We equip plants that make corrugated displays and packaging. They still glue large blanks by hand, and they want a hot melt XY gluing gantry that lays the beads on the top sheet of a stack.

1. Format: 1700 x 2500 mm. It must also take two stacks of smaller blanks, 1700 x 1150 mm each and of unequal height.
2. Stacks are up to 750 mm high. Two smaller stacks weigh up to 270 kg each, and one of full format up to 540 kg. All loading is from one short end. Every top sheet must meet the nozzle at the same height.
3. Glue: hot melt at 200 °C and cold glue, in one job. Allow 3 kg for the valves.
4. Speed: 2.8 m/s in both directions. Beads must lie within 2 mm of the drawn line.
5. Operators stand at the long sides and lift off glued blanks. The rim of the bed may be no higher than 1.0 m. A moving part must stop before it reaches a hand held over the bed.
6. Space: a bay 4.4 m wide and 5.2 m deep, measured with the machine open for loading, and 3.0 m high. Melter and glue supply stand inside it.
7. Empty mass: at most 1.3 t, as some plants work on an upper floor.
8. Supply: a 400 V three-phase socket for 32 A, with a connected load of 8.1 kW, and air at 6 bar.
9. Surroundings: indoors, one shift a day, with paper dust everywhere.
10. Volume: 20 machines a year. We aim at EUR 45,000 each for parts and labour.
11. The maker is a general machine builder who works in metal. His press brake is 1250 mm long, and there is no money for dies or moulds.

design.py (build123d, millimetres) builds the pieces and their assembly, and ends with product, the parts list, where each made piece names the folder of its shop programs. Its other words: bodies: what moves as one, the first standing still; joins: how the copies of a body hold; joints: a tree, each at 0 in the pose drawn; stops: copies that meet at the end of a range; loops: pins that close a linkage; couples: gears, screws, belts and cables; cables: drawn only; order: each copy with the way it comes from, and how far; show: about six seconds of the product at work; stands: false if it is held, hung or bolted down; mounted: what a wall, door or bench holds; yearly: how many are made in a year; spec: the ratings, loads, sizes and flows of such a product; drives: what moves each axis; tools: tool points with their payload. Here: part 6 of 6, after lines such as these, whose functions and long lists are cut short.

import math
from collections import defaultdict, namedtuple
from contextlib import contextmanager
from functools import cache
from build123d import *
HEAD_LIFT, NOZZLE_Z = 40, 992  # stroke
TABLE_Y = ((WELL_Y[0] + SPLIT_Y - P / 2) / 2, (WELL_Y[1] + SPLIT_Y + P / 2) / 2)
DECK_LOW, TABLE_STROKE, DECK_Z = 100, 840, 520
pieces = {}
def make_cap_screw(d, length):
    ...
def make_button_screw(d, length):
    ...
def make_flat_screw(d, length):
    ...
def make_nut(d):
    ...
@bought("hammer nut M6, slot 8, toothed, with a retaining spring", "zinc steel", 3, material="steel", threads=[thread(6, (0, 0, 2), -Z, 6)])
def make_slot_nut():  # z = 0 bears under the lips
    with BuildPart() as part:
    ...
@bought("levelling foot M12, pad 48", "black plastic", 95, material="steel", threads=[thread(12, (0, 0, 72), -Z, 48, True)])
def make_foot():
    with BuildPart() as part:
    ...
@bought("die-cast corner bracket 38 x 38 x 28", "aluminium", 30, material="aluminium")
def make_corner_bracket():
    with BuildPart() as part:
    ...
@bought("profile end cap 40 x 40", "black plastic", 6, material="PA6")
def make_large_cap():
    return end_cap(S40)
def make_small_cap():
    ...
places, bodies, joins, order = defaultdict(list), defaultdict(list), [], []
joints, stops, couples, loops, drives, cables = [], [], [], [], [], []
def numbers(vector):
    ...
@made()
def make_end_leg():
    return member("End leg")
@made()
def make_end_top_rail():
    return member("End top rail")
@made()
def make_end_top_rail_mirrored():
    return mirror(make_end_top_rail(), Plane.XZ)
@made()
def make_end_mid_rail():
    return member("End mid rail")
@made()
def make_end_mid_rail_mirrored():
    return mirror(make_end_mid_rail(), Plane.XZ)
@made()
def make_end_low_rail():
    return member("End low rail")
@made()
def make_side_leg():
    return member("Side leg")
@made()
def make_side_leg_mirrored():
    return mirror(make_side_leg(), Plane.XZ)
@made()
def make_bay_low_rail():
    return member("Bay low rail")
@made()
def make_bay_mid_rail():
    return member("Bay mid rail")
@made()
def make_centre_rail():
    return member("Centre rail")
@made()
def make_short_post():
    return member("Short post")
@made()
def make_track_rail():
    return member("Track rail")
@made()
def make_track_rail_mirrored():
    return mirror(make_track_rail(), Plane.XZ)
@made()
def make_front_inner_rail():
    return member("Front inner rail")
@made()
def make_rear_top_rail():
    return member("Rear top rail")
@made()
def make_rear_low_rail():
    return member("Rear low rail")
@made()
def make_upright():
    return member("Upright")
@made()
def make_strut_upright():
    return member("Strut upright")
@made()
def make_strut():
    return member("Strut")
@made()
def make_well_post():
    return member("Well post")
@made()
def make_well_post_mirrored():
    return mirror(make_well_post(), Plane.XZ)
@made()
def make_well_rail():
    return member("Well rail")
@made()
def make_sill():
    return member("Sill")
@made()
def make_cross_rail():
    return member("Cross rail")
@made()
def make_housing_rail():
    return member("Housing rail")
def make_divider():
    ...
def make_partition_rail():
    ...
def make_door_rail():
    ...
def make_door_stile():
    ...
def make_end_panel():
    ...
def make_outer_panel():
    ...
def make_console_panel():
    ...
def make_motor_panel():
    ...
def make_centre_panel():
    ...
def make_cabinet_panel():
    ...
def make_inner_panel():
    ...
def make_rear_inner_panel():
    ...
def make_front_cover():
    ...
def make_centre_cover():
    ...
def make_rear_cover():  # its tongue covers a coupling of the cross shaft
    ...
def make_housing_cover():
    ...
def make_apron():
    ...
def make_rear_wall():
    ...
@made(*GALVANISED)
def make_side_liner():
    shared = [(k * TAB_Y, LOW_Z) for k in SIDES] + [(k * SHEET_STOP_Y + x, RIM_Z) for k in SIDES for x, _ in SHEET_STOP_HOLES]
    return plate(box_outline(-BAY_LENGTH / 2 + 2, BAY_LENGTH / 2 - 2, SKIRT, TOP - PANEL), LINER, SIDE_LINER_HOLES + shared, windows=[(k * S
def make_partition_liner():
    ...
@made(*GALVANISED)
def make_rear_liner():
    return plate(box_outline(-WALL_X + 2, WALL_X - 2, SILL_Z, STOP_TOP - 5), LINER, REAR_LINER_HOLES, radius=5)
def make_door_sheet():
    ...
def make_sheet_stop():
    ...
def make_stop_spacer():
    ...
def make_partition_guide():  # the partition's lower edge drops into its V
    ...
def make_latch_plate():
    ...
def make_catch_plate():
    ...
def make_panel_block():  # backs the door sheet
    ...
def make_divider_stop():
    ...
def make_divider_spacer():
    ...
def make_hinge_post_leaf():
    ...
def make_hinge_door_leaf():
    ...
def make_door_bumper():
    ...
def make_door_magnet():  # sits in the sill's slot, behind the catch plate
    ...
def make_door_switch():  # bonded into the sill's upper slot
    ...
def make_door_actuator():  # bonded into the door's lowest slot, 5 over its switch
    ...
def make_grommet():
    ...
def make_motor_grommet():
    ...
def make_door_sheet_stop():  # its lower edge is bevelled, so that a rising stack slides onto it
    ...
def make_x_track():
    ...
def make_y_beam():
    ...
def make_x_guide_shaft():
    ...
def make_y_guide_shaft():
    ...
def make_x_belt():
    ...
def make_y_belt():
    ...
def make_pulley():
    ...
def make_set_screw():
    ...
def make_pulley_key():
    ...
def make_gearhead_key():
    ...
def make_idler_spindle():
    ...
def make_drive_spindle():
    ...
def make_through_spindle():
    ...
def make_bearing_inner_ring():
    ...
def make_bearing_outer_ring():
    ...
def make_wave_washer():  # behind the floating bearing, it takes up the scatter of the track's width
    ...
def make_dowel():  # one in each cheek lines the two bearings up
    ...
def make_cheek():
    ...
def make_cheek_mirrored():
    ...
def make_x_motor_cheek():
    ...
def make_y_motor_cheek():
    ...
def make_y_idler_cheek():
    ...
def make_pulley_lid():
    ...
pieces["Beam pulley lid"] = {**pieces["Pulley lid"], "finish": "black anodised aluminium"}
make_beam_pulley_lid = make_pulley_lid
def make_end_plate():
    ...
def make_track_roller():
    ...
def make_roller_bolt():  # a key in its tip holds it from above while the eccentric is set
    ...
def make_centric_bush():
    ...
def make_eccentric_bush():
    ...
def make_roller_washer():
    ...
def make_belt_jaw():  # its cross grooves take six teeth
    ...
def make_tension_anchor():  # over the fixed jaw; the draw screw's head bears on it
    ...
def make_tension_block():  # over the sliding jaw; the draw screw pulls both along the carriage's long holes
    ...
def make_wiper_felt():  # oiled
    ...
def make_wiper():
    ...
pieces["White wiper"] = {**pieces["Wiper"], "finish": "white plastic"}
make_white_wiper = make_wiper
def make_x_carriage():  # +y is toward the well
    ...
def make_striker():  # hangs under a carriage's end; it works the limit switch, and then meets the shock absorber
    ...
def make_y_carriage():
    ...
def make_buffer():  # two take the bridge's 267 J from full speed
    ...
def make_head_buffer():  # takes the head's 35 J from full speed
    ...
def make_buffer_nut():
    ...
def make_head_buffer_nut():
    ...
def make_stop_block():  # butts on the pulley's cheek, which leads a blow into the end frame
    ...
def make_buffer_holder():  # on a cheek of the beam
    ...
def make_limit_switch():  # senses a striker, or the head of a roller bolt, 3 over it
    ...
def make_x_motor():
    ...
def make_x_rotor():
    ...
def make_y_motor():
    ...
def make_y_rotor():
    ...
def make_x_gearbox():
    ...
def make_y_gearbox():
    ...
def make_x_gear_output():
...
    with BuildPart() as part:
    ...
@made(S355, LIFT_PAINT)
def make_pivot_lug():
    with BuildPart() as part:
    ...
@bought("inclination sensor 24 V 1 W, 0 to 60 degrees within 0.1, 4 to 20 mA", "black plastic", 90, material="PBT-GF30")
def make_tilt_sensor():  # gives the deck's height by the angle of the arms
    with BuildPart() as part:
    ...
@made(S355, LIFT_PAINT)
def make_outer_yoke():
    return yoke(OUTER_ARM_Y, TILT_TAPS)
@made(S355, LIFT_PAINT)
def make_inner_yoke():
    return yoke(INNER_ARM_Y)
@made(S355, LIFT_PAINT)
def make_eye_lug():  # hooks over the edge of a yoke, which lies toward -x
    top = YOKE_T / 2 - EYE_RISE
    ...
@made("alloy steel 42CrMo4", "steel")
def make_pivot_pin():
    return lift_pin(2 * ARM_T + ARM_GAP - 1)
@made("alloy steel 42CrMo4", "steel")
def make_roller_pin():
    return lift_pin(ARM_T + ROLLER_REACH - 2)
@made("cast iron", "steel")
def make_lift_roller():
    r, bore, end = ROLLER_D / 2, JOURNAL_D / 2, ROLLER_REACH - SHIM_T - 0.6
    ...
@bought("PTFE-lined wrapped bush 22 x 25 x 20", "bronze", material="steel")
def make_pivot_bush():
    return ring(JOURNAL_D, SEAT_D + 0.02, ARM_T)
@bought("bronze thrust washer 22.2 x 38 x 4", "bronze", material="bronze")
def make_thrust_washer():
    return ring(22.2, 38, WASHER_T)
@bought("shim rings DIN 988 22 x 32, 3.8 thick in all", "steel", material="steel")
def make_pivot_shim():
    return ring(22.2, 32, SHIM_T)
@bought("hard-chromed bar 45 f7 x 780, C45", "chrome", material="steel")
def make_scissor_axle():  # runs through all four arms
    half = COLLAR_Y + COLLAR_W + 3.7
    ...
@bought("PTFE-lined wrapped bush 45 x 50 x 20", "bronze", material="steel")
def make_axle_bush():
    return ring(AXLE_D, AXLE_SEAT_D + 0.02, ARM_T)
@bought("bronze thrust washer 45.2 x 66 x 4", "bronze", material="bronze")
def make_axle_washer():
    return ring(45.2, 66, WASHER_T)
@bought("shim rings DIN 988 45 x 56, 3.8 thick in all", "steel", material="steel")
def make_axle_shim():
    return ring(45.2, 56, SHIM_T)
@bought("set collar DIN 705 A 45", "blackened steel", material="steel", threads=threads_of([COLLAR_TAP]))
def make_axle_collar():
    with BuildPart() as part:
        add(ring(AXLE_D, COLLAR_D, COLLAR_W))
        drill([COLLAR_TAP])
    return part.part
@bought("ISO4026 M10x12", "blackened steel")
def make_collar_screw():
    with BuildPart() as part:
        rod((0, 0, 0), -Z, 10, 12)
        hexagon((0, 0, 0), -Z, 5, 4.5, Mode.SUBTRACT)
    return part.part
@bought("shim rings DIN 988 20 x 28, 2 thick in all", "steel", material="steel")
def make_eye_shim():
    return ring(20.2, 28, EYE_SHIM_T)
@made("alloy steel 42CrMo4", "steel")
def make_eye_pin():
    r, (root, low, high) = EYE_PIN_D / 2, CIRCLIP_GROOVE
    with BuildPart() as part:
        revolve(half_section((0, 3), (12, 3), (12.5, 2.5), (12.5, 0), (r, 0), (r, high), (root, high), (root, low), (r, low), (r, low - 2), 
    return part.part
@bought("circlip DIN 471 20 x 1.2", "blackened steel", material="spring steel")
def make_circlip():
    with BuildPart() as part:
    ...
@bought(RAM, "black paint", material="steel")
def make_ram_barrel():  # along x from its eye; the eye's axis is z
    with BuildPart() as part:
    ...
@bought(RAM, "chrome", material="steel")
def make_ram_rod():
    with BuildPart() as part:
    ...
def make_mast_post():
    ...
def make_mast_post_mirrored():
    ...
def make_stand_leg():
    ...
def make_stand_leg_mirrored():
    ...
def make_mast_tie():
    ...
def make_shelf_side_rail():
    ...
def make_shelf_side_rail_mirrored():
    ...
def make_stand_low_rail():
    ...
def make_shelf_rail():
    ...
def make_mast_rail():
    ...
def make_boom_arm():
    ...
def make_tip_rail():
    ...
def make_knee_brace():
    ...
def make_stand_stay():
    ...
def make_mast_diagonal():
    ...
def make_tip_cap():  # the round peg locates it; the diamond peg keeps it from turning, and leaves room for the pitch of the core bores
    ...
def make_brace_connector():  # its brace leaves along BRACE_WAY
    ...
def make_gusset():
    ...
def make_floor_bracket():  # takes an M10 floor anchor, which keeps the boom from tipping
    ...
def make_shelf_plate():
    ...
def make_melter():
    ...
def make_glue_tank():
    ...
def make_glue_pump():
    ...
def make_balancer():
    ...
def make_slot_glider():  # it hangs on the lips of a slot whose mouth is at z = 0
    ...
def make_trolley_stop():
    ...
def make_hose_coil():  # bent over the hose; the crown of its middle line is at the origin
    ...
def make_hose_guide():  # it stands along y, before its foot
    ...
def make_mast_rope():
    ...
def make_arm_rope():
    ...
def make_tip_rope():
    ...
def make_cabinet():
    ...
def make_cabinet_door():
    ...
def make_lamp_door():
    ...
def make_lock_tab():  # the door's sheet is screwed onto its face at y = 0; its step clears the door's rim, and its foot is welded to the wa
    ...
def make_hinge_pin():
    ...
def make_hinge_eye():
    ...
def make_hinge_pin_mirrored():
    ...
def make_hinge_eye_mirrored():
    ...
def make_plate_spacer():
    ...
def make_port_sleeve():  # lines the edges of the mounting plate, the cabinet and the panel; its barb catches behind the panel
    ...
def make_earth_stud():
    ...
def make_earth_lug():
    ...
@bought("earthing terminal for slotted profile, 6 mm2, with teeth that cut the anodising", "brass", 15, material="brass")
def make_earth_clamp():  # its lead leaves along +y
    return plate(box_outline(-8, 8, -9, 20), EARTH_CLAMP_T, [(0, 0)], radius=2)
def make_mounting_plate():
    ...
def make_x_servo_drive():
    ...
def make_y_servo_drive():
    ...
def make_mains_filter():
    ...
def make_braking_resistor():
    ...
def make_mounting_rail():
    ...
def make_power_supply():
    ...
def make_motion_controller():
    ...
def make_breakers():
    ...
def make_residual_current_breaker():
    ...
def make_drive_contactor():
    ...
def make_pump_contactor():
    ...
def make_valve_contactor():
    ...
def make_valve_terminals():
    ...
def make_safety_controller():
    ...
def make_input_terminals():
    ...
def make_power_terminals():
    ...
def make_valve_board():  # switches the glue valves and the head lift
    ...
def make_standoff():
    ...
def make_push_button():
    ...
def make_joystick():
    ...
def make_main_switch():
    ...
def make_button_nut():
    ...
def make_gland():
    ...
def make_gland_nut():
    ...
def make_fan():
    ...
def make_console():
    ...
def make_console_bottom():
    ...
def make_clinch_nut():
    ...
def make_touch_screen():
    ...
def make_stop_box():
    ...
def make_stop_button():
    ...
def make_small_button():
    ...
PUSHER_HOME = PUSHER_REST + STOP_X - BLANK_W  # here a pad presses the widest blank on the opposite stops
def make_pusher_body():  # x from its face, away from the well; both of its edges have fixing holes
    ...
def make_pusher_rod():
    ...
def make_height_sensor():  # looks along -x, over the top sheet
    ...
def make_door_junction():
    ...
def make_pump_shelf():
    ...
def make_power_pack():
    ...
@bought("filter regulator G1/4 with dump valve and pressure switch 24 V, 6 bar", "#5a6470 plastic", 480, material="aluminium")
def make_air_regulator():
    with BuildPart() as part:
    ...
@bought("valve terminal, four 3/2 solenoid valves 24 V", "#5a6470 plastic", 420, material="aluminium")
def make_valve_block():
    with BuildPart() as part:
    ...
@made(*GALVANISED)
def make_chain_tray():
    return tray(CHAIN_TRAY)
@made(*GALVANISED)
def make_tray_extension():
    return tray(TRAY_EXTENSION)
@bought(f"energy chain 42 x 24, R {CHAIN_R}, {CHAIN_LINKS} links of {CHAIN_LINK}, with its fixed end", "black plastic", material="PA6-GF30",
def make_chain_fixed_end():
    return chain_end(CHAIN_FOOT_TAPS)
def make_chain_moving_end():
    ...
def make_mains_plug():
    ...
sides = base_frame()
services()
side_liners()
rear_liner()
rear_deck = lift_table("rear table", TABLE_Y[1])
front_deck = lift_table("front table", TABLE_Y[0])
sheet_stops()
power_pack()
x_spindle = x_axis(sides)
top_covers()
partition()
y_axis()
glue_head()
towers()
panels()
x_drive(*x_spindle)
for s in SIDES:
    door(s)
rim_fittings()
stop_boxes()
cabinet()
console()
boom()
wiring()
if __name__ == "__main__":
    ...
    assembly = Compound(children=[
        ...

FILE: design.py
        *[place * make_deck_tube() for place in places["Deck tube"]],  # Deck tube
        *[place * make_tab_shim() for place in places["Tab shim"]],  # Tab shim
        *[place * make_stop_spacer() for place in places["Stop spacer"]],  # Stop spacer
        *[place * make_sheet_stop() for place in places["Sheet stop"]],  # Sheet stop
        *[place * make_pump_shelf() for place in places["Pump shelf"]],  # Pump shelf
        *[place * make_power_pack() for place in places["Power pack"]],  # Power pack
        *[place * make_x_track() for place in places["X track"]],  # X track
        *[place * make_x_guide_shaft() for place in places["X guide shaft"]],  # X guide shaft
        *[place * make_x_carriage() for place in places["X carriage"]],  # X carriage
        *[place * make_eccentric_bush() for place in places["Eccentric bush"]],  # Eccentric bush
        *[place * make_centric_bush() for place in places["Centric bush"]],  # Centric bush
        *[place * make_track_roller() for place in places["Track roller"]],  # Track roller
        *[place * make_roller_bolt() for place in places["Roller bolt"]],  # Roller bolt
        *[place * make_roller_washer() for place in places["Roller washer"]],  # Roller washer
        *[place * make_belt_jaw() for place in places["Belt jaw"]],  # Belt jaw
        *[place * make_tension_anchor() for place in places["Tension anchor"]],  # Tension anchor
        *[place * make_tension_block() for place in places["Tension block"]],  # Tension block
        *[place * make_wiper_felt() for place in places["Wiper felt"]],  # Wiper felt
        *[place * make_white_wiper() for place in places["White wiper"]],  # White wiper
        *[place * make_striker() for place in places["Striker"]],  # Striker
        *[place * make_tower_post() for place in places["Tower post"]],  # Tower post
        *[place * make_beam_post() for place in places["Beam post"]],  # Beam post
        *[place * make_tower_stub() for place in places["Tower stub"]],  # Tower stub
        *[place * make_pulley() for place in places["Pulley"]],  # Pulley
        *[place * make_idler_spindle() for place in places["Idler spindle"]],  # Idler spindle
        *[place * make_set_screw() for place in places["Set screw"]],  # Set screw
        *[place * make_bearing_outer_ring() for place in places["Bearing outer ring"]],  # Bearing outer ring
        *[place * make_bearing_inner_ring() for place in places["Bearing inner ring"]],  # Bearing inner ring
        *[place * make_wave_washer() for place in places["Wave washer"]],  # Wave washer
        *[place * make_cheek() for place in places["Cheek"]],  # Cheek
        *[place * make_cheek_mirrored() for place in places["Cheek mirrored"]],  # Cheek mirrored
        *[place * make_drive_spindle() for place in places["Drive spindle"]],  # Drive spindle
        *[place * make_pulley_key() for place in places["Pulley key"]],  # Pulley key
        *[place * make_x_belt() for place in places["X belt"]],  # X belt
        *[place * make_end_plate() for place in places["End plate"]],  # End plate
        *[place * make_dowel() for place in places["Dowel"]],  # Dowel
        *[place * make_pulley_lid() for place in places["Pulley lid"]],  # Pulley lid
        *[place * make_stop_block() for place in places["Stop block"]],  # Stop block
        *[place * make_buffer() for place in places["Buffer"]],  # Buffer
        *[place * make_buffer_nut() for place in places["Buffer nut"]],  # Buffer nut
        *[place * make_chain_arm() for place in places["Chain arm"]],  # Chain arm
        *[place * make_chain_moving_end() for place in places["Chain moving end"]],  # Chain moving end
        *[place * make_through_spindle() for place in places["Through spindle"]],  # Through spindle
        *[place * make_x_motor_cheek() for place in places["X motor cheek"]],  # X motor cheek
        *[place * make_limit_switch() for place in places["Limit switch"]],  # Limit switch
        *[place * make_cross_shaft() for place in places["Cross shaft"]],  # Cross shaft
        *[place * make_shaft_stub() for place in places["Shaft stub"]],  # Shaft stub
        *[place * make_coupling_base() for place in places["Coupling base"]],  # Coupling base
        *[place * make_coupling_cap() for place in places["Coupling cap"]],  # Coupling cap
        *[place * make_front_cover() for place in places["Front cover"]],  # Front cover
        *[place * make_grommet() for place in places["Grommet"]],  # Grommet
        *[place * make_centre_cover() for place in places["Centre cover"]],  # Centre cover
        *[place * make_rear_cover() for place in places["Rear cover"]],  # Rear cover
        *[place * make_partition_guide() for place in places["Partition guide"]],  # Partition guide
        *[place * make_divider() for place in places["Divider"]],  # Divider
        *[place * make_small_cap() for place in places["Small cap"]],  # Small cap
        *[place * make_divider_stop() for place in places["Divider stop"]],  # Divider stop
        *[place * make_divider_spacer() for place in places["Divider spacer"]],  # Divider spacer
        *[place * make_partition_rail() for place in places["Partition rail"]],  # Partition rail
        *[place * make_partition_liner() for place in places["Partition liner"]],  # Partition liner
        *[place * make_y_beam() for place in places["Y beam"]],  # Y beam
        *[place * make_y_guide_shaft() for place in places["Y guide shaft"]],  # Y guide shaft
        *[place * make_y_carriage() for place in places["Y carriage"]],  # Y carriage
        *[place * make_wiper() for place in places["Wiper"]],  # Wiper
        *[place * make_y_idler_cheek() for place in places["Y idler cheek"]],  # Y idler cheek
        *[place * make_y_motor_cheek() for place in places["Y motor cheek"]],  # Y motor cheek
        *[place * make_y_belt() for place in places["Y belt"]],  # Y belt
        *[place * make_gearhead_key() for place in places["Gearhead key"]],  # Gearhead key
        *[place * make_y_gear_output() for place in places["Y gear output"]],  # Y gear output
        *[place * make_y_gear_input() for place in places["Y gear input"]],  # Y gear input
        *[place * make_y_rotor() for place in places["Y rotor"]],  # Y rotor
        *[place * make_y_gearbox() for place in places["Y gearbox"]],  # Y gearbox
        *[place * make_y_motor() for place in places["Y motor"]],  # Y motor
        *[place * make_beam_pulley_lid() for place in places["Beam pulley lid"]],  # Beam pulley lid
        *[place * make_buffer_holder() for place in places["Buffer holder"]],  # Buffer holder
        *[place * make_head_buffer() for place in places["Head buffer"]],  # Head buffer
        *[place * make_head_buffer_nut() for place in places["Head buffer nut"]],  # Head buffer nut
        *[place * make_lift_slide_table() for place in places["Lift slide table"]],  # Lift slide table
        *[place * make_lift_slide_body() for place in places["Lift slide body"]],  # Lift slide body
        *[place * make_head_box() for place in places["Head box"]],  # Head box
        *[place * make_lift_valve() for place in places["Lift valve"]],  # Lift valve
        *[place * make_tool_plate() for place in places["Tool plate"]],  # Tool plate
        *[place * make_gun_pad() for place in places["Gun pad"]],  # Gun pad
        *[place * make_hot_melt_gun() for place in places["Hot melt gun"]],  # Hot melt gun
        *[place * make_gun_washer() for place in places["Gun washer"]],  # Gun washer
        *[place * make_valve_holder() for place in places["Valve holder"]],  # Valve holder
        *[place * make_cold_glue_valve() for place in places["Cold glue valve"]],  # Cold glue valve
        *[place * make_laser_pointer() for place in places["Laser pointer"]],  # Laser pointer
        *[place * make_hose_cuff() for place in places["Hose cuff"]],  # Hose cuff
        *[place * make_head_guard() for place in places["Head guard"]],  # Head guard
        *[place * make_upper_tie() for place in places["Upper tie"]],  # Upper tie
        *[place * make_tower_top_rail() for place in places["Tower top rail"]],  # Tower top rail
        *[place * make_end_bar() for place in places["End bar"]],  # End bar
        *[place * make_light_curtain() for place in places["Light curtain"]],  # Light curtain
        *[place * make_signal_lamp() for place in places["Signal lamp"]],  # Signal lamp
        *[place * make_safety_edge() for place in places["Safety edge"]],  # Safety edge
        *[place * make_tower_rail() for place in places["Tower rail"]],  # Tower rail
        *[place * make_tower_sheet() for place in places["Tower sheet"]],  # Tower sheet
        *[place * make_rear_wall() for place in places["Rear wall"]],  # Rear wall
        *[place * make_outer_panel() for place in places["Outer panel"]],  # Outer panel
        *[place * make_centre_panel() for place in places["Centre panel"]],  # Centre panel
        *[place * make_inner_panel() for place in places["Inner panel"]],  # Inner panel
        *[place * make_door_bumper() for place in places["Door bumper"]],  # Door bumper
        *[place * make_rear_inner_panel() for place in places["Rear inner panel"]],  # Rear inner panel
        *[place * make_end_panel() for place in places["End panel"]],  # End panel
        *[place * make_apron() for place in places["Apron"]],  # Apron
        *[place * make_housing_cover() for place in places["Housing cover"]],  # Housing cover
        *[place * make_console_panel() for place in places["Console panel"]],  # Console panel
        *[place * make_motor_panel() for place in places["Motor panel"]],  # Motor panel
        *[place * make_motor_grommet() for place in places["Motor grommet"]],  # Motor grommet
        *[place * make_cabinet_panel() for place in places["Cabinet panel"]],  # Cabinet panel
        *[place * make_x_gear_output() for place in places["X gear output"]],  # X gear output
        *[place * make_x_gear_input() for place in places["X gear input"]],  # X gear input
        *[place * make_x_rotor() for place in places["X rotor"]],  # X rotor
        *[place * make_x_gearbox() for place in places["X gearbox"]],  # X gearbox
        *[place * make_x_motor() for place in places["X motor"]],  # X motor
        *[place * make_door_magnet() for place in places["Door magnet"]],  # Door magnet
        *[place * make_door_switch() for place in places["Door switch"]],  # Door switch
        *[place * make_door_rail() for place in places["Door rail"]],  # Door rail
        *[place * make_door_stile() for place in places["Door stile"]],  # Door stile
        *[place * make_door_actuator() for place in places["Door actuator"]],  # Door actuator
        *[place * make_panel_block() for place in places["Panel block"]],  # Panel block
        *[place * make_door_sheet() for place in places["Door sheet"]],  # Door sheet
        *[place * make_door_sheet_stop() for place in places["Door sheet stop"]],  # Door sheet stop
        *[place * make_catch_plate() for place in places["Catch plate"]],  # Catch plate
        *[place * make_hinge_post_leaf() for place in places["Hinge post leaf"]],  # Hinge post leaf
        *[place * make_hinge_door_leaf() for place in places["Hinge door leaf"]],  # Hinge door leaf
        *[place * make_latch_plate() for place in places["Latch plate"]],  # Latch plate
        *[place * make_pusher_body() for place in places["Pusher body"]],  # Pusher body
        *[place * make_pusher_rod() for place in places["Pusher rod"]],  # Pusher rod
        *[place * make_height_sensor() for place in places["Height sensor"]],  # Height sensor
        *[place * make_door_junction() for place in places["Door junction"]],  # Door junction
        *[place * make_stop_box() for place in places["Stop box"]],  # Stop box
        *[place * make_stop_button() for place in places["Stop button"]],  # Stop button
        *[place * make_small_button() for place in places["Small button"]],  # Small button
        *[place * make_cabinet() for place in places["Cabinet"]],  # Cabinet
        *[place * make_lock_tab() for place in places["Lock tab"]],  # Lock tab
        *[place * make_hinge_pin_mirrored() for place in places["Hinge pin mirrored"]],  # Hinge pin mirrored
        *[place * make_hinge_pin() for place in places["Hinge pin"]],  # Hinge pin
        *[place * make_earth_stud() for place in places["Earth stud"]],  # Earth stud
        *[place * make_earth_lug() for place in places["Earth lug"]],  # Earth lug
        *[place * make_plate_spacer() for place in places["Plate spacer"]],  # Plate spacer
        *[place * make_mounting_plate() for place in places["Mounting plate"]],  # Mounting plate
        *[place * make_standoff() for place in places["Standoff"]],  # Standoff
        *[place * make_valve_board() for place in places["Valve board"]],  # Valve board
        *[place * make_x_servo_drive() for place in places["X servo drive"]],  # X servo drive
        *[place * make_y_servo_drive() for place in places["Y servo drive"]],  # Y servo drive
        *[place * make_mains_filter() for place in places["Mains filter"]],  # Mains filter
        *[place * make_braking_resistor() for place in places["Braking resistor"]],  # Braking resistor
        *[place * make_mounting_rail() for place in places["Mounting rail"]],  # Mounting rail
        *[place * make_power_supply() for place in places["Power supply"]],  # Power supply
        *[place * make_motion_controller() for place in places["Motion controller"]],  # Motion controller
        *[place * make_breakers() for place in places["Breakers"]],  # Breakers
        *[place * make_drive_contactor() for place in places["Drive contactor"]],  # Drive contactor
        *[place * make_pump_contactor() for place in places["Pump contactor"]],  # Pump contactor
        *[place * make_valve_contactor() for place in places["Valve contactor"]],  # Valve contactor
        *[place * make_valve_terminals() for place in places["Valve terminals"]],  # Valve terminals
        *[place * make_safety_controller() for place in places["Safety controller"]],  # Safety controller
        *[place * make_input_terminals() for place in places["Input terminals"]],  # Input terminals
        *[place * make_residual_current_breaker() for place in places["Residual current breaker"]],  # Residual current breaker
        *[place * make_power_terminals() for place in places["Power terminals"]],  # Power terminals
        *[place * make_gland() for place in places["Gland"]],  # Gland
        *[place * make_gland_nut() for place in places["Gland nut"]],  # Gland nut
        *[place * make_main_switch() for place in places["Main switch"]],  # Main switch
        *[place * make_button_nut() for place in places["Button nut"]],  # Button nut
        *[place * make_fan() for place in places["Fan"]],  # Fan
        *[place * make_port_sleeve() for place in places["Port sleeve"]],  # Port sleeve
        *[place * make_lamp_door() for place in places["Lamp door"]],  # Lamp door
        *[place * make_hinge_eye_mirrored() for place in places["Hinge eye mirrored"]],  # Hinge eye mirrored
        *[place * make_push_button() for place in places["Push button"]],  # Push button
        *[place * make_cabinet_door() for place in places["Cabinet door"]],  # Cabinet door
        *[place * make_hinge_eye() for place in places["Hinge eye"]],  # Hinge eye
        *[place * make_console() for place in places["Console"]],  # Console
        *[place * make_joystick() for place in places["Joystick"]],  # Joystick
        *[place * make_touch_screen() for place in places["Touch screen"]],  # Touch screen
        *[place * make_console_bottom() for place in places["Console bottom"]],  # Console bottom
        *[place * make_clinch_nut() for place in places["Clinch nut"]],  # Clinch nut
        *[place * make_mast_tie() for place in places["Mast tie"]],  # Mast tie
        *[place * make_shelf_rail() for place in places["Shelf rail"]],  # Shelf rail
        *[place * make_stand_low_rail() for place in places["Stand low rail"]],  # Stand low rail
        *[place * make_mast_post() for place in places["Mast post"]],  # Mast post
        *[place * make_stand_leg() for place in places["Stand leg"]],  # Stand leg
        *[place * make_shelf_side_rail_mirrored() for place in places["Shelf side rail mirrored"]],  # Shelf side rail mirrored
        *[place * make_boom_arm() for place in places["Boom arm"]],  # Boom arm
        *[place * make_knee_brace() for place in places["Knee brace"]],  # Knee brace
        *[place * make_brace_connector() for place in places["Brace connector"]],  # Brace connector
        *[place * make_stand_stay() for place in places["Stand stay"]],  # Stand stay
        *[place * make_floor_bracket() for place in places["Floor bracket"]],  # Floor bracket
        *[place * make_gusset() for place in places["Gusset"]],  # Gusset
        *[place * make_mast_post_mirrored() for place in places["Mast post mirrored"]],  # Mast post mirrored
        *[place * make_stand_leg_mirrored() for place in places["Stand leg mirrored"]],  # Stand leg mirrored
        *[place * make_shelf_side_rail() for place in places["Shelf side rail"]],  # Shelf side rail
        *[place * make_mast_diagonal() for place in places["Mast diagonal"]],  # Mast diagonal
        *[place * make_mast_rail() for place in places["Mast rail"]],  # Mast rail
        *[place * make_tip_rail() for place in places["Tip rail"]],  # Tip rail
        *[place * make_slot_glider() for place in places["Slot glider"]],  # Slot glider
        *[place * make_trolley_stop() for place in places["Trolley stop"]],  # Trolley stop
        *[place * make_tip_cap() for place in places["Tip cap"]],  # Tip cap
        *[place * make_shelf_plate() for place in places["Shelf plate"]],  # Shelf plate
        *[place * make_glue_tank() for place in places["Glue tank"]],  # Glue tank
        *[place * make_glue_pump() for place in places["Glue pump"]],  # Glue pump
        *[place * make_melter() for place in places["Melter"]],  # Melter
        *[place * make_hose_guide() for place in places["Hose guide"]],  # Hose guide
        *[place * make_balancer() for place in places["Balancer"]],  # Balancer
        *[place * make_mast_rope() for place in places["Mast rope"]],  # Mast rope
        *[place * make_hose_coil() for place in places["Hose coil"]],  # Hose coil
        *[place * make_arm_rope() for place in places["Arm rope"]],  # Arm rope
        *[place * make_tip_rope() for place in places["Tip rope"]],  # Tip rope
        *[place * make_mains_plug() for place in places["Mains plug"]],  # Mains plug
        *[place * make_button_screw(4, 10) for place in places["Button screw M4x10"]],  # Button screw M4x10
        *[place * make_button_screw(4, 6) for place in places["Button screw M4x6"]],  # Button screw M4x6
        *[place * make_button_screw(4, 8) for place in places["Button screw M4x8"]],  # Button screw M4x8
        *[place * make_button_screw(5, 16) for place in places["Button screw M5x16"]],  # Button screw M5x16
        *[place * make_button_screw(5, 25) for place in places["Button screw M5x25"]],  # Button screw M5x25
        *[place * make_button_screw(5, 35) for place in places["Button screw M5x35"]],  # Button screw M5x35
        *[place * make_button_screw(6, 10) for place in places["Button screw M6x10"]],  # Button screw M6x10
        *[place * make_button_screw(6, 12) for place in places["Button screw M6x12"]],  # Button screw M6x12
        *[place * make_button_screw(6, 16) for place in places["Button screw M6x16"]],  # Button screw M6x16
        *[place * make_button_screw(6, 20) for place in places["Button screw M6x20"]],  # Button screw M6x20
        *[place * make_button_screw(6, 25) for place in places["Button screw M6x25"]],  # Button screw M6x25
        *[place * make_button_screw(6, 40) for place in places["Button screw M6x40"]],  # Button screw M6x40
        *[place * make_button_screw(6, 8) for place in places["Button screw M6x8"]],  # Button screw M6x8
        *[place * make_button_screw(8, 20) for place in places["Button screw M8x20"]],  # Button screw M8x20
        *[place * make_cap_screw(3, 6) for place in places["Cap screw M3x6"]],  # Cap screw M3x6
        *[place * make_cap_screw(4, 20) for place in places["Cap screw M4x20"]],  # Cap screw M4x20
        *[place * make_cap_screw(4, 30) for place in places["Cap screw M4x30"]],  # Cap screw M4x30
        *[place * make_cap_screw(5, 12) for place in places["Cap screw M5x12"]],  # Cap screw M5x12
        *[place * make_cap_screw(5, 16) for place in places["Cap screw M5x16"]],  # Cap screw M5x16
        *[place * make_cap_screw(6, 12) for place in places["Cap screw M6x12"]],  # Cap screw M6x12
        *[place * make_cap_screw(6, 16) for place in places["Cap screw M6x16"]],  # Cap screw M6x16
        *[place * make_cap_screw(6, 20) for place in places["Cap screw M6x20"]],  # Cap screw M6x20
        *[place * make_cap_screw(6, 25) for place in places["Cap screw M6x25"]],  # Cap screw M6x25
        *[place * make_cap_screw(6, 30) for place in places["Cap screw M6x30"]],  # Cap screw M6x30
        *[place * make_cap_screw(6, 35) for place in places["Cap screw M6x35"]],  # Cap screw M6x35
        *[place * make_cap_screw(6, 45) for place in places["Cap screw M6x45"]],  # Cap screw M6x45
        *[place * make_cap_screw(6, 70) for place in places["Cap screw M6x70"]],  # Cap screw M6x70
        *[place * make_cap_screw(6, 90) for place in places["Cap screw M6x90"]],  # Cap screw M6x90
        *[place * make_cap_screw(8, 20) for place in places["Cap screw M8x20"]],  # Cap screw M8x20
        *[place * make_cap_screw(8, 25) for place in places["Cap screw M8x25"]],  # Cap screw M8x25
        *[place * make_cap_screw(8, 30) for place in places["Cap screw M8x30"]],  # Cap screw M8x30
        *[place * make_cap_screw(8, 35) for place in places["Cap screw M8x35"]],  # Cap screw M8x35
        *[place * make_cap_screw(8, 40) for place in places["Cap screw M8x40"]],  # Cap screw M8x40
        *[place * make_cap_screw(8, 45) for place in places["Cap screw M8x45"]],  # Cap screw M8x45
        *[place * make_cap_screw(8, 65) for place in places["Cap screw M8x65"]],  # Cap screw M8x65
        *[place * make_cap_screw(8, 70) for place in places["Cap screw M8x70"]],  # Cap screw M8x70
        *[place * make_flat_screw(5, 16) for place in places["Flat screw M5x16"]],  # Flat screw M5x16
        *[place * make_flat_screw(6, 16) for place in places["Flat screw M6x16"]],  # Flat screw M6x16
        *[place * make_flat_screw(8, 30) for place in places["Flat screw M8x30"]],  # Flat screw M8x30
        *[place * make_nut(12) for place in places["Nut M12"]],  # Nut M12
        *[place * make_nut(4) for place in places["Nut M4"]],  # Nut M4
        *[place * make_nut(6) for place in places["Nut M6"]],  # Nut M6
    ])

product = {
    "name": "Hot melt XY gluing gantry",
    "yearly": 20,
    "pieces": {name: pieces[name] for name in places},
    "bodies": bodies,
    "joins": joins,
    "joints": joints,
    "stops": stops,
    "loops": loops,
    "couples": couples,
    "drives": drives,
    "tools": [{"on": "Hot melt gun-1", "at": numbers(NOZZLE), "payload_kg": 3}] + [{"on": deck, "at": [0, y, DECK_Z], "payload_kg": 270} for deck, y in zip((front_deck, rear_deck), TABLE_Y)],
    # Rails: 400 V three-phase 32 A from the plug, 5 x 4 mm2, by the main switch, the residual current breaker and the breakers; the busiest phase carries 24 A.
    # L1, 230 V 19.4 A on C25: melter and heated hose, 3 x 4 mm2; the gun's heater and Pt100 are fed through the hose. L2, 230 V on C16: both drives, by the mains filter and the drive contactor.
    # L3, 230 V on C6: the power supply, 24 V 10 A. All three, 4.8 A on C10: pump motor, by the pump contactor, 4 x 1.5 mm2. Guarded 24 V, 6 A: by the valve contactor to the valve terminals.
    # X motor, 4.2 A, 13 A peak: X servo drive, orange cable 4 x 1.5 mm2; its encoder: green cable. Y motor, 2.8 A, 8.4 A peak: Y servo drive, orange and green cables in the energy chain.
    # Lift and lowering valves, 24 V 1 A each, shut without current: motion controller, on the guarded rail. The air dump valve hangs on that rail too. Check valves hold the lifts.
    # Hot gun, cold valve, head lift valve and laser, 24 V 0.4 A each: the four channels of the valve board, on the guarded rail, by the head cable on the boom and the head box.
    # Four stop buttons, a switch under each door and the air pressure switch: safety controller, two channels, by the door junction and the terminal box in each side unit.
    # Light curtains and safety edges: safety controller, by the towers' terminal boxes and the grey cable in the chain.
    # A trip opens the pump and valve contactors at once, which stops the tables both ways and shuts the glue. The yellow leads make both drives brake at peak torque, 0.18 s from full speed;
    # 0.3 s after the trip they take the torque off, and the drive contactor opens (safe stop 1). All stays off until it is reset at a stop box.
    # Limit switches at both ends of X and Y, home switch, the head lift's reed switches, height and tilt sensors, signal lamps and the pushers' valves: motion controller, by the same boxes and the head box.
    # Console: motion controller, grey cable. Fan, 24 V 0.2 A: power supply. Earth: from the power terminals to the cabinet's stud, the frame and the boom, and by a core of the grey cable to the bridge.
    "cables": cables,
    "stands": False,
    "mounted": [f"{piece}-{k + 1}" for piece in ("Lift base", "Floor bracket") for k in range(len(places[piece]))],  # anchored to the floor
    "order": order,
    "show": [
        {"move": {"front table": 400, "rear table": 400, "bridge": -1150, "head": -1100, "trolley": -550, "mast rope": 230, "arm rope": 260, "tip rope": 260}, "seconds": 1.2},
        {"move": {"nozzle": -HEAD_LIFT, "front right pusher": PUSHER_HOME, "rear right pusher": PUSHER_HOME}, "seconds": 0.3},
        {"move": {"head": 330, "arm rope": 200, "tip rope": 160}, "seconds": 0.9},
        {"move": {"bridge": -250, "trolley": -150, "mast rope": 100, "arm rope": 80, "tip rope": 60}, "seconds": 0.6},
        {"move": {"head": -1100, "mast rope": 230, "arm rope": 240, "tip rope": 220}, "seconds": 0.9},
        {"move": {"nozzle": 0}, "seconds": 0.2},
        {"move": {"bridge": 1300, "head": -400, "trolley": 500}, "seconds": 1},
        {"move": {"nozzle": -HEAD_LIFT}, "seconds": 0.2},
        {"move": {"bridge": 500, "head": 330, "trolley": 100, "mast rope": 120, "arm rope": 100, "tip rope": 80}, "seconds": 0.7},
        {"move": {"nozzle": 0, "front right pusher": 0, "rear right pusher": 0}, "seconds": 0.2},
    ],
    "spec": {"grams": 1160000, "volts": 400, "watts": 8100},
}
